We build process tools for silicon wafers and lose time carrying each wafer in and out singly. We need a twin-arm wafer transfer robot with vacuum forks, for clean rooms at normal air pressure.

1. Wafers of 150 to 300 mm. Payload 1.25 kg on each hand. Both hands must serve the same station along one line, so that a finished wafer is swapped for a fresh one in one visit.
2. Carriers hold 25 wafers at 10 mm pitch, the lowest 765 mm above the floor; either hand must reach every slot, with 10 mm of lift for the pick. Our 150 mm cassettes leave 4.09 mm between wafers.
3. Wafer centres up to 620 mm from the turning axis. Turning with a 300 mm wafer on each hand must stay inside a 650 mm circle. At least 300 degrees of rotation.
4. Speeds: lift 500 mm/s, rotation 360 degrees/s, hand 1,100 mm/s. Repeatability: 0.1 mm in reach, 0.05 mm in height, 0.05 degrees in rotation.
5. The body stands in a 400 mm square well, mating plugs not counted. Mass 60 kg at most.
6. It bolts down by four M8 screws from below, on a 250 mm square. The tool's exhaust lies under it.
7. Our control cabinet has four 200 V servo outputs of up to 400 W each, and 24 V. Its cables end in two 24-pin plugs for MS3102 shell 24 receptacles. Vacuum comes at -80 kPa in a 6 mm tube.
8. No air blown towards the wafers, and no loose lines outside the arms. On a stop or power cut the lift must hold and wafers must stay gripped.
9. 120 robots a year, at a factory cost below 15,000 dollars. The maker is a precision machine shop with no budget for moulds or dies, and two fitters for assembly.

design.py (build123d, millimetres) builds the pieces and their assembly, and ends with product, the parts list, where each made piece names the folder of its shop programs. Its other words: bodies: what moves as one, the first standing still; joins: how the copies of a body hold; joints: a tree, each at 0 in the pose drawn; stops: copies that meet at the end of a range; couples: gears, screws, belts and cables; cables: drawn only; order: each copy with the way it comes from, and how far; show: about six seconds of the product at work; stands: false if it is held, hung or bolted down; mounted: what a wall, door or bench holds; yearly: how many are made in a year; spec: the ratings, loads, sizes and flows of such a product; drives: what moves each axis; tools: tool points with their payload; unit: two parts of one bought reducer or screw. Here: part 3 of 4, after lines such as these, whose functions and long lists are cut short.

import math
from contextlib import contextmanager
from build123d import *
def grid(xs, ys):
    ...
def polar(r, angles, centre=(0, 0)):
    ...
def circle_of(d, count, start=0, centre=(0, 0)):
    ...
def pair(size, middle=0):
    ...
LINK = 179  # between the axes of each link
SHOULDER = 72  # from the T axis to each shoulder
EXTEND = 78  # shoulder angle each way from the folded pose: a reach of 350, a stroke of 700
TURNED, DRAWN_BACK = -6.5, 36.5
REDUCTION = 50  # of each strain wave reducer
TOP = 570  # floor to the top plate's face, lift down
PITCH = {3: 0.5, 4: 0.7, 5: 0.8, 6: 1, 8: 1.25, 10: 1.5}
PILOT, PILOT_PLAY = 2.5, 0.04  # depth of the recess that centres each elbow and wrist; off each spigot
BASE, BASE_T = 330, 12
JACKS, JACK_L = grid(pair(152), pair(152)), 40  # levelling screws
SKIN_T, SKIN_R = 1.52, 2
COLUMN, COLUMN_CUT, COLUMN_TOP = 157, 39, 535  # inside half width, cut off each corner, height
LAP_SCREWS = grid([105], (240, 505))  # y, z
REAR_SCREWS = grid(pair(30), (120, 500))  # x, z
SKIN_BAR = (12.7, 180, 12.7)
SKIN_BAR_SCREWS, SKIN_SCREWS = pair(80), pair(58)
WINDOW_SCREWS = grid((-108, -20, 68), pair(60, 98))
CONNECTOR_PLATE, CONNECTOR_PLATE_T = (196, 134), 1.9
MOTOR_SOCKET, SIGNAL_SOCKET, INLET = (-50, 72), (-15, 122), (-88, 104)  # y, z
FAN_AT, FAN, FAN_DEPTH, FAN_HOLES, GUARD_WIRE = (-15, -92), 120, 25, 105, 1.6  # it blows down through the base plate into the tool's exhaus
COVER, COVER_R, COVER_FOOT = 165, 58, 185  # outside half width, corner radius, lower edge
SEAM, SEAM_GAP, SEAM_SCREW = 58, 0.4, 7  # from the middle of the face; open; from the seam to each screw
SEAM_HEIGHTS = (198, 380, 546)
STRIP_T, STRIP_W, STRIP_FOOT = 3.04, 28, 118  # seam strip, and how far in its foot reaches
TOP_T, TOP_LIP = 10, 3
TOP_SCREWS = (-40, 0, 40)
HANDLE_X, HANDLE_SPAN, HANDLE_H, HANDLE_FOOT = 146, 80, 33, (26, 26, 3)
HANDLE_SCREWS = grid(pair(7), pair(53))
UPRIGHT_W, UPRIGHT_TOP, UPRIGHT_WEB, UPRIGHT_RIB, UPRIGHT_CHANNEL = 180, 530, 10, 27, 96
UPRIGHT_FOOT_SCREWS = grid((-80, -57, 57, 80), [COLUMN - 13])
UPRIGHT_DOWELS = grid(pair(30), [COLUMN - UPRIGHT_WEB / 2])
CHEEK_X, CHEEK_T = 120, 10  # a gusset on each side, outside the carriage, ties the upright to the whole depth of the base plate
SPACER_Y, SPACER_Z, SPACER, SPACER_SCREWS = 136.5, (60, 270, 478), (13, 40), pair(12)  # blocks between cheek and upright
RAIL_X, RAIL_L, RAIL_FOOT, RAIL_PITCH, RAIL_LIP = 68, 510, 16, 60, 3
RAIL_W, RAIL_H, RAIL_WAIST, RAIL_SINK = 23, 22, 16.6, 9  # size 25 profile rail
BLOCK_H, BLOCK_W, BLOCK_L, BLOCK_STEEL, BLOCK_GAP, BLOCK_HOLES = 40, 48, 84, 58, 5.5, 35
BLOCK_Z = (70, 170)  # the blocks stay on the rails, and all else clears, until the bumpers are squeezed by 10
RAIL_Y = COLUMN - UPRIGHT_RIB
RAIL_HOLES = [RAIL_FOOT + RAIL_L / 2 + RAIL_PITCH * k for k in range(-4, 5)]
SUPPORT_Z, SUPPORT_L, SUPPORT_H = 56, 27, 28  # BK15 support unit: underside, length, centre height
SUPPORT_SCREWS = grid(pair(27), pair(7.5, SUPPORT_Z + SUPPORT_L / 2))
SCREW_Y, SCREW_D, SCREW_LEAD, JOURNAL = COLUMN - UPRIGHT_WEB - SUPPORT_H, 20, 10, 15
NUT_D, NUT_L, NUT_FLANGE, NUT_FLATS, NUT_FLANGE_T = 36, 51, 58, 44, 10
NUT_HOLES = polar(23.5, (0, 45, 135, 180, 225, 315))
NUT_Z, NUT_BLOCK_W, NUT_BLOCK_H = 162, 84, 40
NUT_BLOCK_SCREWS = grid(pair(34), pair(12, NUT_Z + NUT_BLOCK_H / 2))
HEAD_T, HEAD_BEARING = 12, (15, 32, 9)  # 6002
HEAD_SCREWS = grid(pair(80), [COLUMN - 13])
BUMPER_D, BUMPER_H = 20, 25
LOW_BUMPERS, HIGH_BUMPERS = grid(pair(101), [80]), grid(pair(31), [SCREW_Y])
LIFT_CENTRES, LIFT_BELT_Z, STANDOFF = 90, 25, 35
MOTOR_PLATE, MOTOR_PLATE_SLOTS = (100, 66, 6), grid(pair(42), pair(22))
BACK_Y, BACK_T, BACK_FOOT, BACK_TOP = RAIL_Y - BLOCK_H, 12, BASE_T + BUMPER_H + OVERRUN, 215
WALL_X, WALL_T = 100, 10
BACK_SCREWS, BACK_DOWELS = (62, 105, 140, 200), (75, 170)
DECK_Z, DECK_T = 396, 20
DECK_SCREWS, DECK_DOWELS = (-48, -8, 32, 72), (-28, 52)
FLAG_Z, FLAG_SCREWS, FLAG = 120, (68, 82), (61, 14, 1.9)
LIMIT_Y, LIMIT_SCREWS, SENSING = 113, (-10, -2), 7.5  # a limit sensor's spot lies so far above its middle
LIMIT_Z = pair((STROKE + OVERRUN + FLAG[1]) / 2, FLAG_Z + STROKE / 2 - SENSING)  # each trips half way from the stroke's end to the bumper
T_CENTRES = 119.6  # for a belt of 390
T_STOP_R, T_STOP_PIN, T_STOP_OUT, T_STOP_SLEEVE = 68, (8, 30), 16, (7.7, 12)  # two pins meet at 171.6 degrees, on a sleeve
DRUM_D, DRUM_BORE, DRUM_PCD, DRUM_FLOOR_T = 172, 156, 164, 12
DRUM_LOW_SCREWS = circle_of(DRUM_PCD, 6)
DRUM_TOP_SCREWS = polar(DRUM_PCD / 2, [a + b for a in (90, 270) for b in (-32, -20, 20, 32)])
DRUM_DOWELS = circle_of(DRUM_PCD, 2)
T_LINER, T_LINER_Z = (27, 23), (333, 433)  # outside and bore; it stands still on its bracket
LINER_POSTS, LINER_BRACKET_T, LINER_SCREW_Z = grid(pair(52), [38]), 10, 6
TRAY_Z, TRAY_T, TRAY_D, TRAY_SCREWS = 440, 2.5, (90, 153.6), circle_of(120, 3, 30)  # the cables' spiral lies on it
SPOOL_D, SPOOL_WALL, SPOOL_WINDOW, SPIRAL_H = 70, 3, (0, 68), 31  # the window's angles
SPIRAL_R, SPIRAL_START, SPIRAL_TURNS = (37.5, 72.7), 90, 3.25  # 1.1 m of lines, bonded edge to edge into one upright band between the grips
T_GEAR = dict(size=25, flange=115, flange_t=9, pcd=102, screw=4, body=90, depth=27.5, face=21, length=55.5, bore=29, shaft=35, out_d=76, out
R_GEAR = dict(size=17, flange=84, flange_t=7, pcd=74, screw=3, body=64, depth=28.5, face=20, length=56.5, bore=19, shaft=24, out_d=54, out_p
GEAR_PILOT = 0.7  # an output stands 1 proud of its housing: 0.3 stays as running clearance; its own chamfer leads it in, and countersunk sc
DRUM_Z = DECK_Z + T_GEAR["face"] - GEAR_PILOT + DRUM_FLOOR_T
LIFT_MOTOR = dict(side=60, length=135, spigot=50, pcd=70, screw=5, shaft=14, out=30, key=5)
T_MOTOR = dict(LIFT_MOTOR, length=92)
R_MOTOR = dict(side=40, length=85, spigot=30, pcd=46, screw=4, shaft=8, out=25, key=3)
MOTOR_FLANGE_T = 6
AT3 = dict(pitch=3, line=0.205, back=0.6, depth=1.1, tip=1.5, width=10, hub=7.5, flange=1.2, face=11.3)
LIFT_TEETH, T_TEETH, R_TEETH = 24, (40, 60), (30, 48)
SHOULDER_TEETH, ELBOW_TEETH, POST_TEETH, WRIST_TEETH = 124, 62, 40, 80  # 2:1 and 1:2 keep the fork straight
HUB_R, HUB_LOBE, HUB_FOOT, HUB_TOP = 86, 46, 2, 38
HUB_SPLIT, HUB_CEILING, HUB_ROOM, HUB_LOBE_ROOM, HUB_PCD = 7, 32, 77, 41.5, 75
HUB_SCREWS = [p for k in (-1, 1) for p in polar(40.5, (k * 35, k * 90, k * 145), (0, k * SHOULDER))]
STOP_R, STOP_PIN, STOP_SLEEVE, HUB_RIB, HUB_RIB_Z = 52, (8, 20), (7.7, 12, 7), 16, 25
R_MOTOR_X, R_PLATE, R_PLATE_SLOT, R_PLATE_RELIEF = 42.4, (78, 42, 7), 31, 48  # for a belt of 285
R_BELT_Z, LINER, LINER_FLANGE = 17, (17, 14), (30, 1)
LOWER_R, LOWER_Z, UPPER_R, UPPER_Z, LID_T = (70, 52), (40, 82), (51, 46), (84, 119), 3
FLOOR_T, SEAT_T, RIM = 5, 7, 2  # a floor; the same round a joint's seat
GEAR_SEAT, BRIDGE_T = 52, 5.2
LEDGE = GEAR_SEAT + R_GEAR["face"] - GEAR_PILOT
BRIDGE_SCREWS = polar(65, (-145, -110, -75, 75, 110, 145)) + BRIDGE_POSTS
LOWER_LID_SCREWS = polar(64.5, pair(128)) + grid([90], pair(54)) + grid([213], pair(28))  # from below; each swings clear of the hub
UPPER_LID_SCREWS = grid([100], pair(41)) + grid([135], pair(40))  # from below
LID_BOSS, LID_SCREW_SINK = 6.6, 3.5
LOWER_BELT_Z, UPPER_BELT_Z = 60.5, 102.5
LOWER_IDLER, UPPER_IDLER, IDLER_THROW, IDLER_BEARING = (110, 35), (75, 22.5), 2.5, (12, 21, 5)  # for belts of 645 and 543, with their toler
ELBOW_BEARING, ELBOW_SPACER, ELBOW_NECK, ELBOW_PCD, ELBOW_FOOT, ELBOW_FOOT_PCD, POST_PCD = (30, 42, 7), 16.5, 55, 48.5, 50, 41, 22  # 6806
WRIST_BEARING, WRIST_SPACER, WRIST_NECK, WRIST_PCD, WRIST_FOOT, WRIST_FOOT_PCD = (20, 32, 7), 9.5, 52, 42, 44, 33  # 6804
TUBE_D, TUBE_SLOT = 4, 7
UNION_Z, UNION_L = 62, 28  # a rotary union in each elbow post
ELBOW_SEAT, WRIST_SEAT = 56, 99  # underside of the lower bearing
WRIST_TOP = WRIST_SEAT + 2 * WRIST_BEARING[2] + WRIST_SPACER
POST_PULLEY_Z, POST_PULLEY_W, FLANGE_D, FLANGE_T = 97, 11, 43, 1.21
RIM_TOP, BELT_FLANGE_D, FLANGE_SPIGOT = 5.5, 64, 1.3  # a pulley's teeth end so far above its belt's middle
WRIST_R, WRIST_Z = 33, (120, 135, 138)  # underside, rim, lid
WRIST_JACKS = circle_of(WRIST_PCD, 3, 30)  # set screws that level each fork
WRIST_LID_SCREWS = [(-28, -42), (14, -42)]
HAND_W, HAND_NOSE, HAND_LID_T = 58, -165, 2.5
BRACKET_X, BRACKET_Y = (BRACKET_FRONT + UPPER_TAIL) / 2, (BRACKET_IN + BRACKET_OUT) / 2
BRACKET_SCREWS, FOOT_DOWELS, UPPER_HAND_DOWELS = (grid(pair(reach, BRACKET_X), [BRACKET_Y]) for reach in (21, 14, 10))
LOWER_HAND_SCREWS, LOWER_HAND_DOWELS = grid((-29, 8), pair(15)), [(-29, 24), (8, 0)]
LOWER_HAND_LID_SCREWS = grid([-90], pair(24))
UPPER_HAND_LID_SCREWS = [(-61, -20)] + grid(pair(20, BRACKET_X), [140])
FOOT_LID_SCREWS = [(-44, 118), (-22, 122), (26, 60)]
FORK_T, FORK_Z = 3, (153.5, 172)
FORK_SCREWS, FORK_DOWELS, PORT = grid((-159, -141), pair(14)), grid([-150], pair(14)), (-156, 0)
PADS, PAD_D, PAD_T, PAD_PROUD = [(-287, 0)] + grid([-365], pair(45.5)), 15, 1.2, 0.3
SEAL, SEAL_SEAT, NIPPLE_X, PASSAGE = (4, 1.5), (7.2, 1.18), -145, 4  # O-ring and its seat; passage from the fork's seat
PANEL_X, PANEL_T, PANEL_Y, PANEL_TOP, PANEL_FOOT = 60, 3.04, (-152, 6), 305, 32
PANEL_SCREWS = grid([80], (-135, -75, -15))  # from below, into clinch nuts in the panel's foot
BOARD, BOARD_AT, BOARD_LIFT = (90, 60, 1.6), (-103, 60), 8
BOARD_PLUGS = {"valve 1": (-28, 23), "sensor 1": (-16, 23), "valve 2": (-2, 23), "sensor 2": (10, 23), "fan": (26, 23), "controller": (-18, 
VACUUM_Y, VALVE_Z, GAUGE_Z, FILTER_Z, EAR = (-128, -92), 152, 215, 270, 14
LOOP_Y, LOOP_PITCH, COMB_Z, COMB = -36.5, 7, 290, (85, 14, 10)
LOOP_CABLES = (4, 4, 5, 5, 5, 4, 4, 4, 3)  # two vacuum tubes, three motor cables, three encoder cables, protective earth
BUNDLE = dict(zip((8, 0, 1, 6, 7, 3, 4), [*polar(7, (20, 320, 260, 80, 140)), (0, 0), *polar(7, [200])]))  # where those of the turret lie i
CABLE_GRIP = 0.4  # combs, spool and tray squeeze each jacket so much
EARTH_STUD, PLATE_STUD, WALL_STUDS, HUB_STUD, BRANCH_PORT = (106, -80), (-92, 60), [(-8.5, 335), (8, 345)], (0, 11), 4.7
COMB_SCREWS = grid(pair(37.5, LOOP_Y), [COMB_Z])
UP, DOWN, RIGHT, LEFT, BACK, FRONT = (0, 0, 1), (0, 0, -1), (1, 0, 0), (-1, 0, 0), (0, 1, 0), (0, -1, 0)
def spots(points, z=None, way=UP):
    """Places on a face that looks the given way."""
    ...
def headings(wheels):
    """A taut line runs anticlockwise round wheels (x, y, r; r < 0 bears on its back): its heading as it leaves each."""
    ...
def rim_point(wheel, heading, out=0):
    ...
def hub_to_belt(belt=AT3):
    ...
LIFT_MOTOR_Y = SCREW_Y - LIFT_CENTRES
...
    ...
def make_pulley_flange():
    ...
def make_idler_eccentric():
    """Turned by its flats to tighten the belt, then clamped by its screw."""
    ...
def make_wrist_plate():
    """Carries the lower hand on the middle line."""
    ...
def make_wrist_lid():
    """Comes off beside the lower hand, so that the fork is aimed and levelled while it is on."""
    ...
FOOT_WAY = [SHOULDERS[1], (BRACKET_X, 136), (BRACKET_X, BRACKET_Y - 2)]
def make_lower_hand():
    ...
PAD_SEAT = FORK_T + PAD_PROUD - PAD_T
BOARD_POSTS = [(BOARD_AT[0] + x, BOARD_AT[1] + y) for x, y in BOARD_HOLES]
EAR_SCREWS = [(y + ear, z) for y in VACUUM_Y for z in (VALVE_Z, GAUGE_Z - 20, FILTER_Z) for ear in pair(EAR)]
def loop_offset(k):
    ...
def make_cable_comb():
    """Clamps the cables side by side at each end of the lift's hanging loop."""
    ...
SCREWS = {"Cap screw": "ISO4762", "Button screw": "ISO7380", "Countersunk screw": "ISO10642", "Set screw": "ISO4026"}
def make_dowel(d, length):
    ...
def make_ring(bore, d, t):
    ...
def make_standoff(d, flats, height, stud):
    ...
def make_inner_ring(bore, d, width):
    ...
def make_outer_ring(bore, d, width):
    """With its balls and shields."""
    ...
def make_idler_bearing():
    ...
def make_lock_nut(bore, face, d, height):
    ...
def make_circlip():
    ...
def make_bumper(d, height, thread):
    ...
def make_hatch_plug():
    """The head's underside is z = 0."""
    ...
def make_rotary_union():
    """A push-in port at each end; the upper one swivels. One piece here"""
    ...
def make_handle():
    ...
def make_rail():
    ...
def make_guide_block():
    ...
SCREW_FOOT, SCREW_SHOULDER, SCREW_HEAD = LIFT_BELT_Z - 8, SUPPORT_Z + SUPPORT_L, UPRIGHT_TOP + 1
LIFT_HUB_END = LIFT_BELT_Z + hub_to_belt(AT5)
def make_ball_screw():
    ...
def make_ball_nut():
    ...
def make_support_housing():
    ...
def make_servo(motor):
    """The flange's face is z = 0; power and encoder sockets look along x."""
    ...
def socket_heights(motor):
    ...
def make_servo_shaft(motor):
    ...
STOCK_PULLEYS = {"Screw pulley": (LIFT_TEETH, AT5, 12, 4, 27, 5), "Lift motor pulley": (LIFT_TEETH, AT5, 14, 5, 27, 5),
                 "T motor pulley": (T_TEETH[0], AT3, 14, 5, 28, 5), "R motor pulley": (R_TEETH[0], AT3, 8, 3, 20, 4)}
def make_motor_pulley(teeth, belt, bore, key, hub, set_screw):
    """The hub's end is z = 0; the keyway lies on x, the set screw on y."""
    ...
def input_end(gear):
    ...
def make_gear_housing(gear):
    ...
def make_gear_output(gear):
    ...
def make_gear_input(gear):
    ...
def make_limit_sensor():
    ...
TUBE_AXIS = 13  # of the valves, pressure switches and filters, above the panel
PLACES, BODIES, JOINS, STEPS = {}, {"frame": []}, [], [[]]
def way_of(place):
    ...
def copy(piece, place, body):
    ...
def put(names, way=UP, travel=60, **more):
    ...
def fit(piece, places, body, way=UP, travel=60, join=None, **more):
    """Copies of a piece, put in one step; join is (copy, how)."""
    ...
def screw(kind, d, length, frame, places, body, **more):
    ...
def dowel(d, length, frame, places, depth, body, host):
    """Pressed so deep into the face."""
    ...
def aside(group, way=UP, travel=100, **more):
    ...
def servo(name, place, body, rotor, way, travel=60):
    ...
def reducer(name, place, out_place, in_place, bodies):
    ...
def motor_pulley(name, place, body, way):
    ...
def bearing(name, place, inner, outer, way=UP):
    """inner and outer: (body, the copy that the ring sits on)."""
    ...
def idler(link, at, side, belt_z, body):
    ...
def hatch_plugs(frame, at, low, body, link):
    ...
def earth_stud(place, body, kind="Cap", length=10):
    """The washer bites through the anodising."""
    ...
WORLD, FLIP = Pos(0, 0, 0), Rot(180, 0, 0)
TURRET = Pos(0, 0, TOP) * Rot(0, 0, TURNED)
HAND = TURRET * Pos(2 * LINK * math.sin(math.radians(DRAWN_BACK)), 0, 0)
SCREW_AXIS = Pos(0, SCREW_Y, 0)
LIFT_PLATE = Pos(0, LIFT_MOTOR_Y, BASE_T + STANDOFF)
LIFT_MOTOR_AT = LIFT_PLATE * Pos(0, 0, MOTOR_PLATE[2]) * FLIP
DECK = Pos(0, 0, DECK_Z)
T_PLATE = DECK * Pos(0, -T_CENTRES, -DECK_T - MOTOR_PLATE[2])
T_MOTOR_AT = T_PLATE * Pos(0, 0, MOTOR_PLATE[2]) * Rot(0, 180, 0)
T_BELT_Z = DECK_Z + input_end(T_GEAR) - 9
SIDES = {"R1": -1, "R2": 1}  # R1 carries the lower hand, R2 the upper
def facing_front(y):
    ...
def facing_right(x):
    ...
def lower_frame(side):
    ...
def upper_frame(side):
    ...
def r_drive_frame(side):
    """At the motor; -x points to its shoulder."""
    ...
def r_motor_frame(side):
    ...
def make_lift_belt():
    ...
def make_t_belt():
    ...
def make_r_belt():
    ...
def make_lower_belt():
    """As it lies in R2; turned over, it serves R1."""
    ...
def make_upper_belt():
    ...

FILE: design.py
def fit_lift():
    base = fit("Base plate", WORLD, "frame")
    dowel(5, 16, WORLD, spots(UPRIGHT_DOWELS, BASE_T), 8, "frame", base)
    fit("Upright", facing_front(COLUMN), "frame")
    screw("Cap", 8, 20, WORLD, spots(UPRIGHT_FOOT_SCREWS, 8.2, DOWN), "frame")
    fit("Skin bar", [Pos(x, 0, BASE_T) for x in pair(SKIN_BAR_X)], "frame", UP, 20)
    screw("Cap", 4, 20, WORLD, spots(grid(pair(SKIN_BAR_X), SKIN_BAR_SCREWS), BASE_T + SKIN_BAR[2]), "frame")
    rails = [Plane((x, RAIL_Y, 0), UP, FRONT).location for x in pair(RAIL_X)]
    fit("Guide rail", [rail * Pos(RAIL_FOOT + RAIL_L / 2, 0) for rail in rails], "frame", FRONT)
    screw("Cap", 6, 25, facing_front(RAIL_Y), spots(grid(pair(RAIL_X), RAIL_HOLES), RAIL_H - RAIL_SINK), "frame")
    fit("Lift bumper", spots(LOW_BUMPERS, BASE_T), "frame")
    for z in BLOCK_Z:
        fit("Guide block", [rail * Pos(z, 0) for rail in rails], "carriage", UP, UPRIGHT_TOP - z + BLOCK_L)
    with aside("ball screw", FRONT):
        shaft, _ = put([copy("Ball screw", SCREW_AXIS, "lift screw"), copy("Ball nut", SCREW_AXIS * Pos(0, 0, NUT_Z), "carriage")])
        fit("Nut block", SCREW_AXIS * Pos(0, 0, NUT_Z), "carriage", UP, 400)
        screw("Cap", 6, 20, SCREW_AXIS, spots(NUT_HOLES, NUT_Z - NUT_FLANGE_T, DOWN), "carriage")
        support = SCREW_AXIS * Pos(0, 0, SUPPORT_Z)
        put([copy("Support unit housing", support, "frame"), copy("Support unit inner rings", support, "lift screw")], DOWN, 80)
        fit("Screw lock nut", support * FLIP, "lift screw", DOWN)
        motor_pulley("Screw pulley", SCREW_AXIS * Pos(0, 0, LIFT_HUB_END) * FLIP, "lift screw", DOWN)
    screw("Cap", 6, 40, facing_front(SCREW_Y - 10 + 6.5), spots(SUPPORT_SCREWS, 0), "frame")
    head = Pos(0, 0, UPRIGHT_TOP)
    with aside("head plate"):
        plate = fit("Head plate", head, "frame")
        fit("Lift bumper", [head * p for p in spots(HIGH_BUMPERS, 0, DOWN)], "frame", DOWN)
        dowel(5, 16, head, spots(UPRIGHT_DOWELS, 0, DOWN), 8, "frame", plate)
    screw("Cap", 6, 18, head, spots(HEAD_SCREWS, HEAD_T - 6), "frame")
    bearing("Screw bearing", SCREW_AXIS * Pos(0, 0, SCREW_HEAD), ("lift screw", None), ("frame", None))
    fit("Circlip", SCREW_AXIS * Pos(0, 0, SCREW_HEAD + HEAD_BEARING[2]), "lift screw", UP, 10, (shaft, "snap"))
    back = fit("Back plate", facing_front(BACK_Y), "carriage", FRONT)
    screw("Cap", 6, 18, facing_front(BACK_Y), spots(BLOCK_SCREWS, BACK_T), "carriage")
    screw("Cap", 6, 25, facing_front(BACK_Y), spots(NUT_BLOCK_SCREWS, BACK_T), "carriage")
    for x in pair(WALL_X):
        dowel(5, 16, WORLD, on_side(grid([BACK_Y - BACK_T / 2], BACK_DOWELS), x), 8, "carriage", back)
    fit("Motor standoff", spots(LIFT_POSTS, BASE_T), "frame")
    with aside("lift motor"):
        fit("Motor plate", LIFT_PLATE, "frame")
        servo("Lift motor", LIFT_MOTOR_AT, "frame", "lift rotor", UP)
        screw("Cap", 5, 12, LIFT_MOTOR_AT, spots(motor_holes(LIFT_MOTOR), -MOTOR_FLANGE_T, DOWN), "frame")
        motor_pulley("Lift motor pulley", Pos(0, LIFT_MOTOR_Y, LIFT_HUB_END) * FLIP, "lift rotor", DOWN)
    screw("Flanged", 5, 12, LIFT_PLATE, spots(MOTOR_PLATE_SLOTS, MOTOR_PLATE[2]), "frame")
    fit("Lift belt", SCREW_AXIS * Pos(0, 0, LIFT_BELT_Z), "frame", in_place="threaded")


def fit_carriage():
    with aside("left wall", LEFT):
        fit("Side wall", facing_right(-WALL_X - WALL_T), "carriage")
        comb = facing_right(-WALL_X) * Pos(LOOP_Y, COMB_Z)
        fit("Cable comb", comb, "carriage", RIGHT)
        screw("Cap", 3, 16, facing_right(-WALL_X), spots(COMB_SCREWS, COMB[2]), "carriage")
        for at in WALL_STUDS:
            earth_stud(facing_right(-WALL_X) * Pos(*at) * Rot(0, 0, 180), "carriage")
    screw("Cap", 5, 18, WORLD, on_side(WALL_SCREWS[:len(BACK_SCREWS)], -WALL_X - WALL_T), "carriage")
    output = DECK * Rot(0, 0, TURNED)
    floor = output * Pos(0, 0, T_GEAR["face"] - GEAR_PILOT)
    with aside("T drive", RIGHT, 220):
        deck = fit("Deck", DECK, "carriage")
        for x in pair(WALL_X):
            dowel(5, 16, DECK, on_side(grid(DECK_DOWELS, [-DECK_T / 2]), x), 8, "carriage", deck)
        reducer("T reducer", DECK, output, DECK, ("carriage", "turret", "T input"))
        screw("Cap", 4, 18, DECK, spots(circle_of(T_GEAR["pcd"], 12, 15), T_GEAR["flange_t"]), "carriage")
        stop = fit("T stop pin", DECK * Pos(0, T_STOP_R, T_STOP_OUT - T_STOP_PIN[1]), "carriage", UP, 30, (deck, "press"))
        fit("T stop sleeve", DECK * Pos(0, T_STOP_R), "carriage", UP, 20, (stop, "press"))
        pulley = DECK * Pos(0, 0, input_end(T_GEAR))
        fit("T pulley", pulley, "T input", DOWN)
        screw("Cap", 3, 20, pulley, spots(circle_of(T_GEAR["in_pcd"], 6), -T_PULLEY_WEB, DOWN), "T input")
        with aside("drum floor"):
            disc = fit("Drum floor", floor, "turret")
            fit("T stop pin", floor * Pos(0, -T_STOP_R, -T_STOP_OUT), "turret", DOWN, 30, (disc, "press"))
        screw("Countersunk", 4, 16, floor, spots(circle_of(T_GEAR["out_pcd"], 12), DRUM_FLOOR_T), "turret")
        with aside("T motor", FRONT):
            fit("Motor plate", T_PLATE, "carriage")
            servo("T motor", T_MOTOR_AT, "carriage", "T rotor", UP)
            screw("Cap", 5, 12, T_MOTOR_AT, spots(motor_holes(T_MOTOR), -MOTOR_FLANGE_T, DOWN), "carriage")
            motor_pulley("T motor pulley", Pos(0, -T_CENTRES, T_BELT_Z + hub_to_belt()) * Rot(0, 180, 0), "T rotor", DOWN)
        screw("Flanged", 5, 12, T_PLATE, spots(MOTOR_PLATE_SLOTS, 0, DOWN), "carriage")
        fit("T belt", Pos(0, 0, T_BELT_Z), "carriage", in_place="threaded")
        fit("Motor standoff", spots(LINER_POSTS, DECK_Z - DECK_T, DOWN), "carriage", DOWN)
        bracket = Pos(0, 0, LINER_BRACKET_Z)
        fit("Liner bracket", bracket, "carriage", DOWN)
        screw("Cap", 5, 18, bracket, spots(LINER_POSTS, 0, DOWN), "carriage")
        with aside("T liner", UP, 120):
            fit("Cable spool", WORLD, "carriage", UP, 20, (fit("T liner", WORLD, "carriage"), "glue"))
        screw("Set", 4, 5, bracket, spots([(0, (PILOT_PLAY - T_LINER[0]) / 2 - 5)], LINER_SCREW_Z, FRONT), "carriage")
        fit("Cable tray", Rot(0, 0, TURNED), "turret")
        screw("Countersunk", 5, 20, Rot(0, 0, TURNED), spots(TRAY_SCREWS, TRAY_Z), "turret")
    screw("Cap", 5, 18, WORLD, on_side(WALL_SCREWS[len(BACK_SCREWS):], -WALL_X - WALL_T), "carriage")
    with aside("right wall", RIGHT):
        fit("Side wall", facing_right(WALL_X), "carriage")
        fit("Limit flag", facing_right(WALL_X + WALL_T) * Pos(0, FLAG_Z), "carriage", RIGHT)
        screw("Button", 3, 8, facing_right(WALL_X + WALL_T), spots(grid(FLAG_SCREWS, [FLAG_Z]), FLAG[2]), "carriage")
    screw("Cap", 5, 18, WORLD, on_side(WALL_SCREWS, WALL_X + WALL_T), "carriage")
    top = Pos(0, 0, TOP)
    with aside("top plate", UP, 400):
        fit("Top plate", top, "carriage")
        for turn in (Rot(0, 0, 180), WORLD):
            fit("Handle", top * turn * Pos(HANDLE_X, 0), "carriage")
            screw("Button", 4, 12, top * turn * Pos(HANDLE_X, 0), spots(HANDLE_SCREWS, HANDLE_FOOT[2]), "carriage")
            fit("Seam strip", turn, "carriage", DOWN)
            screw("Button", 4, 8, turn, spots(STRIP_SCREWS, TOP - TOP_T - STRIP_T, DOWN), "carriage")
    screw("Countersunk", 5, 20, top, spots(grid(pair(WALL_X + WALL_T / 2), TOP_SCREWS), 0), "carriage")


def fit_cheeks():
    for x, way in ((-UPRIGHT_W / 2, LEFT), (UPRIGHT_W / 2, RIGHT)):
        fit("Cheek spacer", [Plane((x, SPACER_Y, z), BACK, way).location for z in SPACER_Z], "frame", BACK, 40)
    fit("Cheek", facing_right(-CHEEK_X - CHEEK_T), "frame", BACK, 280)
    with aside("right cheek", BACK, 280):
        fit("Cheek", facing_right(CHEEK_X), "frame")
        for z in LIMIT_Z:
            place = facing_right(CHEEK_X) * Pos(LIMIT_Y, z) * Rot(0, 180, 0)
            fit("Limit sensor", place, "frame", LEFT)
            screw("Cap", 3, 10, place, spots(grid([0], LIMIT_SCREWS), 4), "frame")
    screw("Cap", 5, 18, WORLD, spots(CHEEK_FOOT_SCREWS, 5.2, DOWN), "frame")
    for x in pair(CHEEK_X + CHEEK_T):
        screw("Button", 5, 50, WORLD, on_side(TIE_SCREWS, x), "frame")


def fit_joint(name, frame, post, pulley, bearing_size, spacer, low, bodies):
    """A pair of bearings and their spacers, between a post and its pulley."""
    bearing(f"{name} bearing", frame * Pos(0, 0, low), (bodies[0], post), (bodies[1], pulley))
    for piece, body in zip(("inner spacer", "spacer"), bodies):
        fit(f"{name} {piece}", frame * Pos(0, 0, low + bearing_size[2]), body)
    bearing(f"{name} bearing", frame * Pos(0, 0, low + bearing_size[2] + spacer), (bodies[0], post), (bodies[1], pulley))


def fit_arm(arm, side):
    low, up, hand, spin = (f"{arm} {part}" for part in ("lower link", "upper link", "hand", "input"))
    shoulder, lower, upper = TURRET * Pos(0, side * SHOULDER), lower_frame(side), upper_frame(side)
    elbow, wrist, over = lower * Pos(LINK, 0), upper * Pos(LINK, 0), FLIP if side < 0 else WORLD
    gear, spun = Pos(0, 0, GEAR_SEAT), r_drive_frame(side) * Pos(-math.hypot(SHOULDER, R_MOTOR_X), 0)
    link = fit("Lower link", lower, low)
    post = fit("Elbow post", elbow, low)
    fit("Rotary union", elbow * Pos(0, 0, UNION_Z), low, UP, 40, (post, "glue"))
    screw("Countersunk", 4, 12, elbow, spots(ELBOW_FOOT_SCREWS, LOWER_Z[0], DOWN), low)
    with aside(f"{arm} elbow pulley"):
        pulley = fit("Elbow pulley", upper, up)
        for z, way in ((ELBOW_SEAT - 2 + FLANGE_SPIGOT - FLANGE_T, DOWN), (LOWER_BELT_Z + RIM_TOP, UP)):
            fit("Belt flange", upper * Pos(0, 0, z), up, way, 25, (pulley, "glue"))
    fit_joint("Elbow", elbow, post, pulley, ELBOW_BEARING, ELBOW_SPACER, ELBOW_SEAT, (low, up))
    fit("Shoulder pulley", shoulder, "turret")
    reducer("R reducer", shoulder * gear, lower * gear, spun * gear, ("turret", low, spin))
    screw("Cap", 3, 14, shoulder * gear, spots(R_FLANGE_SCREWS, R_GEAR["flange_t"]), "turret")
    idler(lower, LOWER_IDLER, side, LOWER_BELT_Z, low)
    fit("Lower belt", lower * Pos(0, 0, LOWER_BELT_Z) * over, low, in_place="threaded")
    hatch_plugs(lower, LOWER_IDLER, LOWER_Z[0], low, link)
    fit("R liner", lower, low, UP, 80, (fit("Bridge", lower, low), "glue"))
    screw("Countersunk", 3, 8, lower, spots(R_OUTPUT_SCREWS, LEDGE + BRIDGE_T), low)
    screw("Button", 3, 10, lower, spots(BRIDGE_SCREWS, LEDGE + BRIDGE_T), low)
    fit("Lower lid", lower, low)
    screw("Cap", 3, 35, lower, spots(LOWER_LID_SCREWS, LOWER_Z[0] + LID_SCREW_SINK, DOWN), low)
    link = fit("Upper link", upper, up)
    screw("Cap", 3, 10, upper, spots(ELBOW_SCREWS, UPPER_Z[0] + SEAT_T), up)
    fit("Elbow clamp", elbow, low)
    fit("Elbow liner", elbow, low)
    fit("Post pulley", elbow * Pos(0, 0, POST_PULLEY_Z), low)
    fit("Pulley flange", elbow * Pos(0, 0, POST_TOP), low)
    screw("Button", 3, 30, elbow, spots(POST_SCREWS, POST_TOP + FLANGE_T), low)
    post = fit("Wrist post", wrist, up)
    screw("Countersunk", 4, 12, wrist, spots(WRIST_FOOT_SCREWS, UPPER_Z[0], DOWN), up)
    pulley = fit("Wrist pulley", HAND * Pos(0, side * SHOULDER), hand)
    fit_joint("Wrist", wrist, post, pulley, WRIST_BEARING, WRIST_SPACER, WRIST_SEAT, (up, hand))
    fit("Wrist lock nut", wrist * Pos(0, 0, WRIST_TOP), up)
    idler(upper, UPPER_IDLER, side, UPPER_BELT_Z, up)
    fit("Upper belt", upper * Pos(0, 0, UPPER_BELT_Z) * over, up, in_place="threaded")
    hatch_plugs(upper, UPPER_IDLER, UPPER_Z[0], up, link)
    fit("Upper lid", upper, up)
    screw("Cap", 3, 25, upper, spots(UPPER_LID_SCREWS, UPPER_Z[0] + LID_SCREW_SINK, DOWN), up)


def fit_head():
    hub = fit("Hub", TURRET, "turret")
    for at in STOP_PINS:
        stop = fit("R stop pin", TURRET * Pos(*at, HUB_RIB_Z), "turret", UP, 25, (hub, "press"))
        fit("R stop sleeve", TURRET * Pos(*at, HUB_TOP), "turret", UP, 10, (stop, "press"))
    earth_stud(TURRET * Pos(*HUB_STUD, HUB_RIB_Z) * FLIP, "turret", "Button", 8)
    for arm, side in SIDES.items():
        with aside(f"{arm} arm"):
            fit_arm(arm, side)
        screw("Cap", 4, 14, TURRET * Pos(0, side * SHOULDER), spots(PULLEY_SCREWS, HUB_CEILING, DOWN), "turret")
        pulley = r_drive_frame(side) * Pos(-math.hypot(SHOULDER, R_MOTOR_X), 0, GEAR_SEAT + input_end(R_GEAR))
        fit("R pulley", pulley, f"{arm} input", DOWN)
        screw("Button", 3, 10, pulley, spots(circle_of(R_GEAR["in_pcd"], 6), -R_PULLEY_WEB, DOWN), f"{arm} input")
    for arm, side in SIDES.items():  # the hub is still open: each belt comes up on its motor's pulley, and slides on to the reducer's, which has no flange
        motor = r_motor_frame(side)
        with aside(f"{arm} motor", DOWN):
            fit("R motor plate", motor, "turret")
            servo("R motor", motor * Rot(0, 0, 90), "turret", f"{arm} rotor", DOWN)
            screw("Cap", 4, 12, motor * Rot(0, 0, 90), spots(motor_holes(R_MOTOR), -MOTOR_FLANGE_T, DOWN), "turret")
            motor_pulley("R motor pulley", r_drive_frame(side) * Pos(0, 0, R_BELT_Z - hub_to_belt()) * Rot(0, 0, 90), f"{arm} rotor", UP)
            fit("R belt", r_drive_frame(side) * Pos(0, 0, R_BELT_Z), "turret", in_place="threaded")
        screw("Cap", 4, 20, motor, spots(grid(pair(R_PLATE_SLOT), [0]), 0, DOWN), "turret")
    with aside("drum", DOWN, 120):
        drum = fit("Drum", TURRET * Pos(0, 0, DRUM_Z - TOP), "turret")
        dowel(4, 16, TURRET, spots(DRUM_DOWELS, HUB_FOOT), 6, "turret", drum)
        fit("Hub floor", TURRET, "turret")
        screw("Cap", 4, 12, TURRET, spots(DRUM_TOP_SCREWS, HUB_SPLIT), "turret")
    screw("Countersunk", 4, 12, TURRET, spots(HUB_SCREWS, HUB_FOOT, DOWN), "turret")


def fit_fork(housing, piece, body, fork_z, way, lid_screws):
    """The fork lies on its seat, which looks that way, under the lid."""
    sense = way[2]
    seat_z = fork_z + (0 if sense > 0 else FORK_T)
    lid_z, passage = seat_z + sense * FORK_T, seat_z - sense * PASSAGE
    fit("Hose nipple", HAND * spots([(NIPPLE_X, 0)], passage, RIGHT)[0], body, way_of(HAND * Rot(0, 90, 0)), 6, (housing, "glue"))
    screw("Set", 3, 4, HAND, spots([(HAND_NOSE + 0.2, 0)], passage, LEFT), body, join=(housing, "glue"))  # with sealant, it shuts the drilled passage
    dowel(3, 8, HAND, spots(FORK_DOWELS, seat_z, way), 5.2, body, housing)
    fit("Port seal", HAND * Pos(*PORT, seat_z - sense * (SEAL_SEAT[1] - SEAL[1] / 2)), body, way, 10)
    with aside(f"{body} fork", way, 20):
        fork = fit("Fork", HAND * Pos(0, 0, fork_z), body)
        fit("Suction pad", [HAND * p for p in spots(PADS, fork_z + PAD_SEAT)], body, UP, 10, (fork, "glue"))  # conductive epoxy, to earth the wafer
    fit("Port seal", HAND * Pos(*PORT, lid_z + sense * (SEAL_SEAT[1] - SEAL[1] / 2)), body, way, 10)
    fit(piece, HAND, body, way, 20)
    screw("Countersunk", 3, 10, HAND, spots(FORK_SCREWS + lid_screws, lid_z + sense * HAND_LID_T, way), body)


def fit_wrist_screws(wrist, body):
    screw("Set", 3, 4, HAND * Pos(*wrist), spots(WRIST_JACKS, WRIST_TOP + 4), body)
    screw("Cap", 3, 10, HAND * Pos(*wrist), spots(WRIST_SCREWS, WRIST_Z[0] + SEAT_T), body)


def fit_hands():
    low, _, top = WRIST_Z
    plate = fit("Wrist plate", HAND, "R1 hand")
    fit_wrist_screws(SHOULDERS[0], "R1 hand")
    dowel(3, 8, HAND, spots(LOWER_HAND_DOWELS, top), 4, "R1 hand", plate)
    with aside("lower hand"):
        fit_fork(fit("Lower hand", HAND, "R1 hand"), "Lower hand lid", "R1 hand", FORK_Z[0], UP, LOWER_HAND_LID_SCREWS)
    screw("Cap", 4, 20, HAND, spots(LOWER_HAND_SCREWS, low + 4.5, DOWN), "R1 hand")
    fit("Wrist lid", HAND, "R1 hand")
    screw("Countersunk", 3, 8, HAND, spots(WRIST_LID_SCREWS, top), "R1 hand")
    with aside("upper hand"):
        housing = fit("Upper hand", HAND, "R2 hand")
        fit_fork(housing, "Upper hand lid", "R2 hand", FORK_Z[1], DOWN, UPPER_HAND_LID_SCREWS)
        dowel(3, 8, HAND, spots(UPPER_HAND_DOWELS, FORK_Z[1], DOWN), 4, "R2 hand", housing)
        fit("Bracket post", HAND, "R2 hand", DOWN)
        with aside("bracket foot", DOWN):
            foot = fit("Bracket foot", HAND, "R2 hand")
            dowel(3, 8, HAND, spots(FOOT_DOWELS, top), 4, "R2 hand", foot)
        screw("Cap", 4, 55, HAND, spots(BRACKET_SCREWS, low + 4, DOWN), "R2 hand")
    fit_wrist_screws(SHOULDERS[1], "R2 hand")
    fit("Foot lid", HAND, "R2 hand", way_of(HAND * Rot(0, 90, 0)), 160)
    screw("Countersunk", 3, 8, HAND, spots(FOOT_LID_SCREWS, top), "R2 hand")


PANEL_FACE = facing_right(PANEL_X + PANEL_T)
PLATE_AT = facing_right(COLUMN + SKIN_T)

def fit_electrics():
    fan = Pos(*FAN_AT, BASE_T)
    fit("Fan", fan, "frame", UP, 30)
    fit("Fan guard", fan * Pos(0, 0, FAN_DEPTH), "frame", UP, 10)
    screw("Button", 4, 35, fan, spots(square_of(FAN_HOLES), FAN_DEPTH + GUARD_WIRE), "frame")
    with aside("service panel", FRONT, 200):
        fit("Clinch nut", spots(PANEL_SCREWS, BASE_T + PANEL_T), "frame", UP, 10, (fit("Service panel", WORLD, "frame"), "press"))
        fit("Board standoff", [PANEL_FACE * Pos(*p) for p in BOARD_POSTS], "frame", RIGHT)
        fit("Junction board", PANEL_FACE * Pos(*BOARD_AT, BOARD_LIFT), "frame", RIGHT)
        screw("Cap", 3, 6, PANEL_FACE, spots(BOARD_POSTS, BOARD_LIFT + BOARD[2]), "frame")
        for piece, z in (("Vacuum valve", VALVE_Z), ("Pressure switch", GAUGE_Z), ("Vacuum filter", FILTER_Z)):
            fit(piece, [PANEL_FACE * Pos(y, z) for y in VACUUM_Y], "frame", RIGHT)
        screw("Cap", 3, 6, PANEL_FACE, spots(EAR_SCREWS, 3), "frame")
        fit("Cable comb", facing_right(PANEL_X) * Pos(LOOP_Y, COMB_Z) * FLIP, "frame", LEFT)
        screw("Cap", 3, 14, facing_right(PANEL_X), spots(COMB_SCREWS, -COMB[2], DOWN), "frame")
    screw("Cap", 3, 16, WORLD, spots(PANEL_SCREWS, 3.2, DOWN), "frame")
    earth_stud(Pos(*EARTH_STUD, BASE_T), "frame")


def clinch(points, x, skin):
    """Nuts on the inside of the sheet at x."""
    places = [p * FLIP for p in on_side(points, x)]
    fit("Clinch nut", places, "frame", way_of(places[0]), 10, (skin, "press"))


def fit_covers():
    outside = COLUMN + SKIN_T
    with aside("rear skin", BACK):
        skin = fit("Rear skin", WORLD, "frame")
        for x in pair(COLUMN - SKIN_T):
            clinch(LAP_SCREWS, x, skin)
    screw("Button", 4, 8, WORLD, spots([(x, outside, z) for x, z in REAR_SCREWS], way=BACK), "frame")
    with aside("front skin", FRONT, 320):
        clinch(WINDOW_SCREWS, COLUMN, fit("Front skin", WORLD, "frame"))
    for x in pair(outside):
        screw("Button", 3, 6, WORLD, on_side(LAP_SCREWS, x), "frame")
        screw("Button", 4, 8, WORLD, on_side(grid(SKIN_SCREWS, [SKIN_SCREW_Z]), x), "frame")
    t = CONNECTOR_PLATE_T
    with aside("connector plate", RIGHT):
        fit("Connector plate", PLATE_AT, "frame")
        for piece, at in (("Motor socket", MOTOR_SOCKET), ("Signal socket", SIGNAL_SOCKET)):
            fit(piece, PLATE_AT * Pos(*at), "frame", LEFT)
            screw("Button", 3, 10, PLATE_AT, spots(square_of(SOCKET_HOLES, at), t), "frame")
            fit("Stop nut M3", [PLATE_AT * p for p in spots(square_of(SOCKET_HOLES, at), -3, DOWN)], "frame", LEFT, 20)
        screw("Button", 4, 10, PLATE_AT, spots([PLATE_STUD], t), "frame")
        fit("Earth terminal", PLATE_AT * Pos(*PLATE_STUD) * Rot(0, 180, 0), "frame", LEFT, 15)
        fit("Stop nut M4", PLATE_AT * Pos(*PLATE_STUD, -0.8) * FLIP, "frame", LEFT, 15)
        inlet = fit("Vacuum inlet", PLATE_AT * Pos(*INLET, t), "frame", RIGHT)
        fit("Inlet nut", PLATE_AT * Pos(*INLET) * FLIP, "frame", LEFT)
        fit("Vacuum branch", PLATE_AT * Pos(*INLET, t - 14), "frame", LEFT, 20, (inlet, "press"))  # held by the inlet's collet
    screw("Button", 3, 6, PLATE_AT, spots(WINDOW_SCREWS, t), "frame")
    for x, y in JACKS:
        fit("Lock nut M10", spots([(x, y)], BASE_T), "frame", path=[[0, 0, 5], [x / 2, y / 2, 0]])
        screw("Cap", 10, JACK_L, WORLD, spots([(x, y)], JACK_L), "frame", path=[[0, 0, JACK_L + 5], [x / 2, y / 2, 0]])
    for turn, way in ((WORLD, FRONT), (Rot(0, 0, 180), BACK)):
        fit("Cover half", turn, "carriage", way, 260)
        for side in (-1, 1):
            screw("Flanged", 3, 5, turn, on_side(grid([side * SEAM - SEAM_SCREW], SEAM_HEIGHTS), side * COVER), "carriage")


fit_lift()
fit_carriage()
fit_cheeks()
with aside("head", UP, 200):
    fit_head()
screw("Cap", 4, 20, TURRET, spots(DRUM_LOW_SCREWS, DRUM_Z - DRUM_FLOOR_T - TOP, DOWN), "turret", path=[[0, 0, -115], [0, -300, 0]])
fit_hands()
fit_electrics()
fit_covers()


# ======== Cables and tubes

def on(body, frame, *points):
    return [(body, (frame * Pos(*p)).position) for p in points]


def lead(d, corners, finish="black rubber"):
    """Along the corners (body, point), each rounded to three diameters; a place on a curve is (body, point, direction)."""
    ways = [(b[1] - a[1]).normalized() for a, b in zip(corners, corners[1:])]
    through = [(*corners[0], ways[0])]
    for (body, at, *curve), arrive, leave in zip(corners[1:], ways, ways[1:]):
        run = max(BEND * d * math.tan(math.radians(arrive.get_angle(leave)) / 2), d / 2)
        through += [(body, at, *curve)] if curve else [(body, at - arrive * run, arrive), (body, at + leave * run, leave)]
    through.append((*corners[-1], ways[-1]))
    return {"d": d, "finish": finish, "through": [[body, [round(v, 2) for v in at], [round(v, 4) for v in way]] for body, at, way in through]}


SOCKET_BACK, RISER_X, ARCH_Z, LOOP_Z, BEND = COLUMN + SKIN_T - 16, 90, 324, 50, 3.1
LEVELS = dict(zip(BUNDLE, (305, 313, 318, 313, 318, 313, 318))) | {2: 346, 5: 352}  # the height at which each line crosses the carriage
CROSSINGS = dict(zip(BUNDLE, (-92, -70, -28, -35, -50, -15, -21)))  # the height at which each line crosses the drum
TUBE_X, PLUG_X = PANEL_X + PANEL_T + TUBE_AXIS, PANEL_X + PANEL_T + BOARD_LIFT + BOARD[2] + 7


def pin(socket, dy, dz, x=SOCKET_BACK):
    return x, socket[0] + dy, socket[1] + dz


def plug(name, x=PLUG_X):
    return x, BOARD_AT[0] + BOARD_PLUGS[name][0], BOARD_AT[1] + BOARD_PLUGS[name][1]


def lift_loop(k, top, arch=ARCH_Z):
    """Down through the panel's comb, round the hanging loop, and up through the carriage's."""
    d, y = LOOP_CABLES[k], LOOP_Y + loop_offset(k)
    fixed, moving = PANEL_X - (d - CABLE_GRIP) / 2, (d - CABLE_GRIP) / 2 - WALL_X
    radius = (fixed - moving) / 2
    bight = [(fixed - radius + x, y, LOOP_Z + radius + z) for x, z in polar(radius / math.cos(math.radians(15)), range(-15, -180, -30))]
    return on("frame", WORLD, (fixed, y, arch), *bight) + on("carriage", WORLD, (moving, y, top))


def to_loop(k, socket, dy, top, x=RISER_X):
    y = LOOP_Y + loop_offset(k)
    return on("frame", WORLD, pin(socket, dy, 5), pin(socket, dy, 5, x), pin(socket, dy, 50, x), (x, y, 240), (x, y, ARCH_Z)) + lift_loop(k, top)


def through_t(k):
    """Up the T liner, out of the spool, round the spiral from grip to grip, and up the drum's wall. T winds the spiral like a clock spring: nothing twists."""
    (inner, outer), z, bend = SPIRAL_R, stack_height(k), BEND * LOOP_CABLES[k]
    wheel = (*polar(inner - bend, SPOOL_WINDOW[1:])[0], bend)
    first, last = math.degrees(headings([(*BUNDLE[k], 0), wheel])[0]), SPOOL_WINDOW[1] + 90
    curve = [("carriage", rim_point(wheel, math.radians(a)), a) for a in (first, (first + last) / 2, last)]
    end, steps = SPIRAL_END + TURNED, round(8 * SPIRAL_TURNS)
    for n in range(steps + 1):
        r, a = inner + (outer - inner) * n / steps, SPIRAL_START + (end - SPIRAL_START) * n / steps
        opening = (outer - inner) / math.radians(end - SPIRAL_START) / r * (0 < n < steps)
        curve.append(("carriage" if 2 * n < steps else "turret", polar(r, [a])[0], a + 90 - math.degrees(opening)))
    onward = 73 - 5 * list(BUNDLE).index(k)  # the top of the stack rises first
    curve += [("turret", polar(outer, [a])[0], a + 90) for a in (end + onward / 2, end + onward)]
    rise = on("turret", Rot(0, 0, end + onward), *[(outer, 16, height) for height in (z, TOP + CROSSINGS[k])])
    return on("carriage", WORLD, (*BUNDLE[k], LEVELS[k]), (*BUNDLE[k], z)) + [(body, Vector(*at, z), Vector(polar(1, [a])[0])) for body, at, a in curve] + rise


def servo_plug(body, frame, motor, which, out):
    """The last stretch, into a motor's power (0) or encoder (1) socket."""
    face, z = motor["side"] / 2 + 6, socket_heights(motor)[which]
    return on(body, frame, (face + out, 0, z), (face, 0, z))


def t_motor_cable(k, socket, which):
    end = servo_plug("carriage", T_MOTOR_AT, T_MOTOR, which, 28 + 10 * which)
    return lead(LOOP_CABLES[k], to_loop(k, socket, -8, LEVELS[k]) + on("carriage", WORLD, (end[0][1].X, -T_CENTRES, LEVELS[k])) + end)


def r_motor_cable(k, socket, which, side):
    frame, out = r_motor_frame(side) * Rot(0, 0, 90), 18 + 11 * which
    above = on("turret", frame, (R_MOTOR["side"] / 2 + 6 + out, 0, CROSSINGS[k] + R_PLATE[2] - HUB_FOOT))
    return lead(LOOP_CABLES[k], to_loop(k, socket, 4 + 4 * side, LEVELS[k]) + through_t(k) + above + servo_plug("turret", frame, R_MOTOR, which, out))


def lift_motor_cable(d, socket, which):
    end = servo_plug("frame", LIFT_MOTOR_AT, LIFT_MOTOR, which, 34 + 10 * which)
    x = end[0][1].X
    return lead(d, on("frame", WORLD, pin(socket, 0, -8), pin(socket, 0, -8, x), (x, LIFT_MOTOR_Y, socket[1] - 8)) + end)


def vacuum_tubes(k, arm):
    """Inlet, valve, pressure switch and filter; then through the loop to the rotary union in the elbow, and on from there to the hand."""
    y, side = VACUUM_Y[k], SIDES[arm]
    port = INLET[0] + side * BRANCH_PORT
    supply = on("frame", WORLD, (SOCKET_BACK - 12, port, INLET[1]), (120, port, INLET[1]), (98, y, INLET[1]), (TUBE_X, y, INLET[1]), (TUBE_X, y, VALVE_Z - 30))
    links = [on("frame", WORLD, (TUBE_X, y, low), (TUBE_X, y, high)) for low, high in ((VALVE_Z + 30, GAUGE_Z - 21.75), (GAUGE_Z + 21.75, FILTER_Z - 22))]
    under_lid, arch, on_floor = WRIST_Z[1] - 2.5, ARCH_Z + 8 * k, FLOOR_T + TUBE_D / 2 + 0.1
    to_elbow = on("frame", WORLD, (TUBE_X, y, FILTER_Z + 22), (TUBE_X, y, arch)) + lift_loop(k, LEVELS[k], arch) + through_t(k)
    to_elbow += on("turret", TURRET, (0, side * (SHOULDER - 3), CROSSINGS[1]), (0, side * (SHOULDER - 3), HUB_FOOT + 10))
    to_elbow += on(f"{arm} lower link", lower_frame(side), (-4, 0, 55), *[(x, 0, TUBE_BED + TUBE_D / 2) for x in (-4, 88)], *[(x, 0, LOWER_Z[0] + on_floor) for x in (130, LINK)], (LINK, 0, UNION_Z))
    line = on(f"{arm} upper link", upper_frame(side), *[(x, 0, UNION_Z + UNION_L + dz) for x, dz in ((0, 0), (0, 2.2), (-1.5, 9.2))], *[(x, 0, UPPER_Z[1] - 5.2) for x in (-1.5, 32)],
              *[(x, 0, UPPER_Z[0] + 7.5) for x in (100, LINK + 2)], (LINK + 2, 0, 107))
    if side < 0:
        passage = FORK_Z[0] - PASSAGE
        hand = [(0, -SHOULDER - 2, 116), (0, -SHOULDER - 2, under_lid), (-6, 0, under_lid), (-45, 0, passage)]
    else:
        passage = FORK_Z[1] + FORK_T + PASSAGE
        hand = [(1.6, SHOULDER - 1.2, 116), (1.6, SHOULDER - 1.2, under_lid), (*FOOT_WAY[1], under_lid), *[(BRACKET_X, BRACKET_Y + 1, z) for z in (under_lid - 1, passage)], (BRACKET_X, 0, passage)]
    line += on(f"{arm} hand", HAND, *hand, (NIPPLE_X + 7, 0, passage))
    return [lead(TUBE_D, corners, "blue plastic") for corners in (supply, *links, to_elbow, line)]


def board_lead(d, name, x, *points):
    """Ends in its plug on the junction board."""
    return lead(d, on("frame", WORLD, *points, plug(name, x), plug(name)), "grey plastic")


def board_leads():
    face, x, fan_x = PANEL_X + PANEL_T, CHEEK_X - 3.5, FAN_AT[0] + FAN / 2
    leads = [board_lead(5, "controller", x, pin(SIGNAL_SOCKET, -8, -6), pin(SIGNAL_SOCKET, -8, -6, x), (x, plug("controller")[1], SIGNAL_SOCKET[1] - 6)),
             board_lead(2.5, "fan", 100, (fan_x, -45, 25), (fan_x + 9, -45, 25), (fan_x + 9, 14, 25), (100, 14, 25), (100, plug("fan")[1], 55)),
             board_lead(3, "low limit", x, (x, LIMIT_Y, LIMIT_Z[0] - 15), (x, LIMIT_Y, 22), (x, -66, 22)),
             board_lead(3, "high limit", 113, *[(x, LIMIT_Y, LIMIT_Z[1] - dz) for dz in (15, 30)], *[(x, LIMIT_Y + 12, z) for z in (365, 16)], (113, 100, 16), (113, -50, 16))]
    for n, y in enumerate(VACUUM_Y, 1):
        leads.append(board_lead(2.5, f"valve {n}", 104, (face + 26, y, VALVE_Z), (104, y, VALVE_Z)))
        leads.append(board_lead(2.5, f"sensor {n}", 112, (face + 30, y, GAUGE_Z), (112, y, GAUGE_Z)))
    return leads


def earth_leads():
    """From the motor socket to the base plate, to the connector plate and to the carriage; from the carriage to the hub."""
    (x, y), low, inside = EARTH_STUD, BASE_T + 2.9, COLUMN + SKIN_T - 2.4
    to_base = on("frame", WORLD, pin(MOTOR_SOCKET, 9, -6), pin(MOTOR_SOCKET, 9, -6, x), (x, MOTOR_SOCKET[0] + 9, low), (x, y + 13, low))
    to_plate = on("frame", WORLD, pin(MOTOR_SOCKET, -9, -6), pin(MOTOR_SOCKET, -9, -6, 130), pin(PLATE_STUD, 0, 28, 130), pin(PLATE_STUD, 0, 28, inside), pin(PLATE_STUD, 0, 13, inside))
    (_, arrives), (y, leaves), x = *WALL_STUDS, 2.5 - WALL_X
    to_carriage = to_loop(8, MOTOR_SOCKET, 14, arrives - 13, RISER_X - 6)
    to_hub = on("carriage", WORLD, (x, y, leaves - 13), (x, y, LEVELS[8])) + through_t(8)
    to_hub += on("turret", TURRET, (0, HUB_STUD[1] - 23, CROSSINGS[8]), *[(0, HUB_STUD[1] - dy, HUB_RIB_Z - 2.5) for dy in (23, 13)])
    return [lead(3, corners, "green plastic") for corners in (to_base, to_plate, to_carriage, to_hub)]


# ======== The product

def made(material, finish, *names, **more):
    return {name: {"folder": name.lower().replace(" ", "_"), "material": material, "finish": finish, **more} for name in names}


def bought(name, material, finish, grams, *threads, **more):
    return {"bought": name, "material": material, "finish": finish, "grams": grams, **({"threads": sum(threads, [])} if threads else {}), **more}


def threads(places, d, depth, male=False, pitch=None):
    return [{"male": male, "d": d, "pitch": pitch or PITCH[d], "from": [round(v, 3) for v in p.position], "to": [round(v, 3) for v in (p * Pos(0, 0, -depth)).position]} for p in places]


def axial(z, d, depth, male=False, pitch=None):
    return threads(spots([(0, 0)], z), d, depth, male, pitch)


def standard_parts():
    names = {}
    for piece in PLACES:
        kind, size = piece.rpartition(" ")[::2]
        if standard := {**SCREWS, "Dowel": "ISO2338", "Stop nut": "ISO10511", "Lock nut": "ISO4032"}.get(kind):
            if size[-1].isdigit():
                names[piece] = {"bought": f"{standard} {size}", "material": "stainless steel 304", "finish": "stainless steel"}
    return names


def servo_pieces(piece, name, grams, shaft_grams):
    return {piece: bought(name, "aluminium", "black paint", grams), f"{piece} shaft": bought(name, "alloy steel", "bright steel", shaft_grams)}


def reducer_pieces(piece, gear, torque, grams):
    name = f"strain wave reducer, hollow unit {gear['size']}, {REDUCTION} to 1, {torque} N m, bore {gear['bore']}"
    return {f"{piece} housing": bought(name, "alloy steel", "grey steel", grams[0]),
            f"{piece} output": bought(name, "bearing steel", "bright steel", grams[1], threads(spots(circle_of(gear["out_pcd"], 12), gear["face"]), gear["screw"], 1.5 * gear["screw"])),
            f"{piece} input": bought(name, "alloy steel", "bright steel", grams[2], threads(spots(circle_of(gear["in_pcd"], 6), input_end(gear), DOWN), 3, 4.5))}


def pulley_piece(piece, grams):
    teeth, belt, bore, _, hub, set_screw = STOCK_PULLEYS[piece]
    name = f"timing pulley AT{belt['pitch']}, zero-gap teeth, {teeth} teeth, {belt['width']} mm belt, bore {bore}, keyway"
    return {piece: bought(name, "aluminium 6061", "aluminium", grams, threads(spots([(0, hub / 2)], belt["hub"] / 2, BACK), set_screw, (hub - bore) / 2))}


def flanged_screw(d, length, grams):
    return {f"Flanged screw M{d}x{length}": bought(f"flanged button head screw ISO 7380-2 M{d} x {length}", "stainless steel 304", "stainless steel", grams, axial(0, d, length, True))}


def stop_pin(d, length, grams):
    return bought(f"hardened dowel pin {d} m6 x {length}, steel, ISO 8734", "hardened steel, 60 HRC", "ground steel", grams)


def belt_piece(length, grams, belt=AT3):
    name = f"timing belt AT{belt['pitch']}, polyurethane on high-strength steel cord, {belt['width']} wide, endless, {length} long, {length // belt['pitch']} teeth"
    return bought(name, "TPU", "light grey plastic", grams, flexible=True)


def stop_sleeve(d, length, grams):
    return bought(f"polyurethane sleeve for an 8 mm pin, {d} across, {length} long", "rubber", "black rubber", grams)


def hinge(name, parent, body, frame, axis=UP, **more):
    return {"name": name, "type": "hinge", "on": parent, "moves": body, "at": [round(v, 3) for v in frame.position], "axis": axis, **more}


def arm_joints(arm, side):
    """Forward counts positive at the shoulder."""
    axis, against, shoulder = (0, 0, side), (0, 0, -side), lower_frame(side)
    travel = list(pair(EXTEND, DRAWN_BACK))
    return [hinge(arm, "turret", f"{arm} lower link", shoulder, axis, range=travel),
            hinge(f"{arm} elbow", f"{arm} lower link", f"{arm} upper link", upper_frame(side), against, range=[2 * a for a in travel]),
            hinge(f"{arm} wrist", f"{arm} upper link", f"{arm} hand", upper_frame(side) * Pos(LINK, 0), axis, range=travel),
            hinge(f"{arm} input", "turret", f"{arm} input", shoulder, axis),
            hinge(f"{arm} rotor", "turret", f"{arm} rotor", r_motor_frame(side), axis)]


def arm_couples(arm, n):
    """The shoulder and post pulleys stand still while the link carries the open belt round them, so elbow and wrist each turn against the joint before."""
    return [{"follows": f"{arm} input", "drive": arm, "ratio": -REDUCTION, "between": [f"R reducer input-{n}", f"R reducer output-{n}"], "unit": True},
            {"follows": f"{arm} rotor", "drive": f"{arm} input", "between": [f"R motor pulley-{n}", f"R pulley-{n}"], "belt": f"R belt-{n}", "ratio": R_TEETH[1] / R_TEETH[0]},
            {"follows": f"{arm} elbow", "drive": arm, "between": [f"Elbow pulley-{n}", f"Shoulder pulley-{n}"], "belt": f"Lower belt-{n}", "planet": True, "ratio": SHOULDER_TEETH / ELBOW_TEETH},
            {"follows": f"{arm} wrist", "drive": f"{arm} elbow", "between": [f"Wrist pulley-{n}", f"Post pulley-{n}"], "belt": f"Upper belt-{n}", "planet": True, "ratio": POST_TEETH / WRIST_TEETH}]


def suction(fork_z, passage):
    """From a fork's middle pad to its nipple, at -80 kPa."""
    pad_at, nipple_at = ([round(v, 2) for v in (HAND * Pos(*p)).position] for p in ((*PADS[0], fork_z + FORK_T), (NIPPLE_X + 6, 0, passage)))
    return {"of": "air", "bar": 0.8, "in": pad_at, "out": nipple_at, "bore": 1}


def copies(piece, shape):
    return [place * shape for place in PLACES[piece]]


if __name__ == "__main__":
    assembly = Compound(children=[
        *copies("Base plate", make_base_plate()),  # Base plate
        *copies("Upright", make_upright()),  # Upright
        *copies("Skin bar", make_skin_bar()),  # Skin bar
        *copies("Guide rail", make_rail()),  # Guide rail
        *copies("Lift bumper", make_bumper(BUMPER_D, BUMPER_H, 6)),  # Lift bumper
        *copies("Guide block", make_guide_block()),  # Guide block
        *copies("Ball screw", make_ball_screw()),  # Ball screw
        *copies("Ball nut", make_ball_nut()),  # Ball nut
        *copies("Nut block", make_nut_block()),  # Nut block
        *copies("Support unit housing", make_support_housing()),  # Support unit housing
        *copies("Support unit inner rings", make_ring(JOURNAL, 23, SUPPORT_L)),  # Support unit inner rings
        *copies("Screw lock nut", make_lock_nut(JOURNAL, 21, 25, 8)),  # Screw lock nut
        *copies("Screw pulley", make_motor_pulley(*STOCK_PULLEYS["Screw pulley"])),  # Screw pulley
        *copies("Head plate", make_head_plate()),  # Head plate
        *copies("Screw bearing inner ring", make_inner_ring(*HEAD_BEARING)),  # Screw bearing inner ring
        *copies("Screw bearing outer ring", make_outer_ring(*HEAD_BEARING)),  # Screw bearing outer ring
        *copies("Circlip", make_circlip()),  # Circlip
        *copies("Back plate", make_back_plate()),  # Back plate
        *copies("Motor standoff", make_standoff(5, 8, STANDOFF, 8)),  # Motor standoff
        *copies("Motor plate", make_motor_plate()),  # Motor plate
        *copies("Lift motor", make_servo(LIFT_MOTOR)),  # Lift motor
        *copies("Lift motor shaft", make_servo_shaft(LIFT_MOTOR)),  # Lift motor shaft
        *copies("Lift motor pulley", make_motor_pulley(*STOCK_PULLEYS["Lift motor pulley"])),  # Lift motor pulley
        *copies("Lift belt", make_lift_belt()),  # Lift belt
        *copies("Side wall", make_side_wall()),  # Side wall
        *copies("Cable comb", make_cable_comb()),  # Cable comb
        *copies("Deck", make_deck()),  # Deck
        *copies("T reducer housing", make_gear_housing(T_GEAR)),  # T reducer housing
        *copies("T reducer output", make_gear_output(T_GEAR)),  # T reducer output
        *copies("T reducer input", make_gear_input(T_GEAR)),  # T reducer input
        *copies("T stop pin", make_dowel(*T_STOP_PIN)),  # T stop pin
        *copies("T stop sleeve", make_ring(*T_STOP_SLEEVE, T_STOP_OUT)),  # T stop sleeve
        *copies("T pulley", make_t_pulley()),  # T pulley
        *copies("Drum floor", make_drum_floor()),  # Drum floor
        *copies("T liner", make_t_liner()),  # T liner
        *copies("Liner bracket", make_liner_bracket()),  # Liner bracket
        *copies("Cable spool", make_cable_spool()),  # Cable spool
        *copies("Cable tray", make_cable_tray()),  # Cable tray
        *copies("T motor", make_servo(T_MOTOR)),  # T motor
        *copies("T motor shaft", make_servo_shaft(T_MOTOR)),  # T motor shaft
        *copies("T motor pulley", make_motor_pulley(*STOCK_PULLEYS["T motor pulley"])),  # T motor pulley
        *copies("T belt", make_t_belt()),  # T belt
        *copies("Limit flag", make_limit_flag()),  # Limit flag
        *copies("Top plate", make_top_plate()),  # Top plate
        *copies("Handle", make_handle()),  # Handle
        *copies("Seam strip", make_seam_strip()),  # Seam strip
        *copies("Cheek spacer", make_cheek_spacer()),  # Cheek spacer
        *copies("Cheek", make_cheek()),  # Cheek
        *copies("Limit sensor", make_limit_sensor()),  # Limit sensor
        *copies("Hub", make_hub()),  # Hub
        *copies("R stop pin", make_dowel(*STOP_PIN)),  # R stop pin
        *copies("R stop sleeve", make_ring(*STOP_SLEEVE)),  # R stop sleeve
        *copies("Lower link", make_lower_link()),  # Lower link
        *copies("Elbow post", make_elbow_post()),  # Elbow post
        *copies("Rotary union", make_rotary_union()),  # Rotary union
        *copies("Elbow pulley", make_elbow_pulley()),  # Elbow pulley
        *copies("Belt flange", make_belt_flange()),  # Belt flange
        *copies("Elbow bearing inner ring", make_inner_ring(*ELBOW_BEARING)),  # Elbow bearing inner ring
        *copies("Elbow bearing outer ring", make_outer_ring(*ELBOW_BEARING)),  # Elbow bearing outer ring
        *copies("Elbow inner spacer", make_elbow_inner_spacer()),  # Elbow inner spacer
        *copies("Elbow spacer", make_elbow_spacer()),  # Elbow spacer
        *copies("Shoulder pulley", make_shoulder_pulley()),  # Shoulder pulley
        *copies("R reducer housing", make_gear_housing(R_GEAR)),  # R reducer housing
        *copies("R reducer output", make_gear_output(R_GEAR)),  # R reducer output
        *copies("R reducer input", make_gear_input(R_GEAR)),  # R reducer input
        *copies("Idler eccentric", make_idler_eccentric()),  # Idler eccentric
        *copies("Idler bearing", make_idler_bearing()),  # Idler bearing
        *copies("Lower belt", make_lower_belt()),  # Lower belt
        *copies("Hatch plug", make_hatch_plug()),  # Hatch plug
        *copies("Bridge", make_bridge()),  # Bridge
        *copies("Lower lid", make_lower_lid()),  # Lower lid
        *copies("Upper link", make_upper_link()),  # Upper link
        *copies("Elbow clamp", make_elbow_clamp()),  # Elbow clamp
        *copies("Elbow liner", make_elbow_liner()),  # Elbow liner
        *copies("Post pulley", make_post_pulley()),  # Post pulley
        *copies("Pulley flange", make_pulley_flange()),  # Pulley flange
        *copies("Wrist post", make_wrist_post()),  # Wrist post
        *copies("Wrist pulley", make_wrist_pulley()),  # Wrist pulley
        *copies("Wrist bearing inner ring", make_inner_ring(*WRIST_BEARING)),  # Wrist bearing inner ring
        *copies("Wrist bearing outer ring", make_outer_ring(*WRIST_BEARING)),  # Wrist bearing outer ring
        *copies("Wrist inner spacer", make_wrist_inner_spacer()),  # Wrist inner spacer
        *copies("Wrist spacer", make_wrist_spacer()),  # Wrist spacer
        *copies("Wrist lock nut", make_lock_nut(WRIST_BEARING[0], 23.5, 28, 5)),  # Wrist lock nut
        *copies("Upper belt", make_upper_belt()),  # Upper belt
        *copies("Upper lid", make_upper_lid()),  # Upper lid
        *copies("R pulley", make_r_pulley()),  # R pulley
        *copies("Drum", make_drum()),  # Drum
        *copies("Hub floor", make_hub_floor()),  # Hub floor
        *copies("R liner", make_r_liner()),  # R liner
        *copies("R motor plate", make_r_motor_plate()),  # R motor plate
        *copies("R motor", make_servo(R_MOTOR)),  # R motor
        *copies("R motor shaft", make_servo_shaft(R_MOTOR)),  # R motor shaft
        *copies("R motor pulley", make_motor_pulley(*STOCK_PULLEYS["R motor pulley"])),  # R motor pulley
        *copies("R belt", make_r_belt()),  # R belt
        *copies("Wrist plate", make_wrist_plate()),  # Wrist plate
        *copies("Wrist lid", make_wrist_lid()),  # Wrist lid
        *copies("Lower hand", make_lower_hand()),  # Lower hand
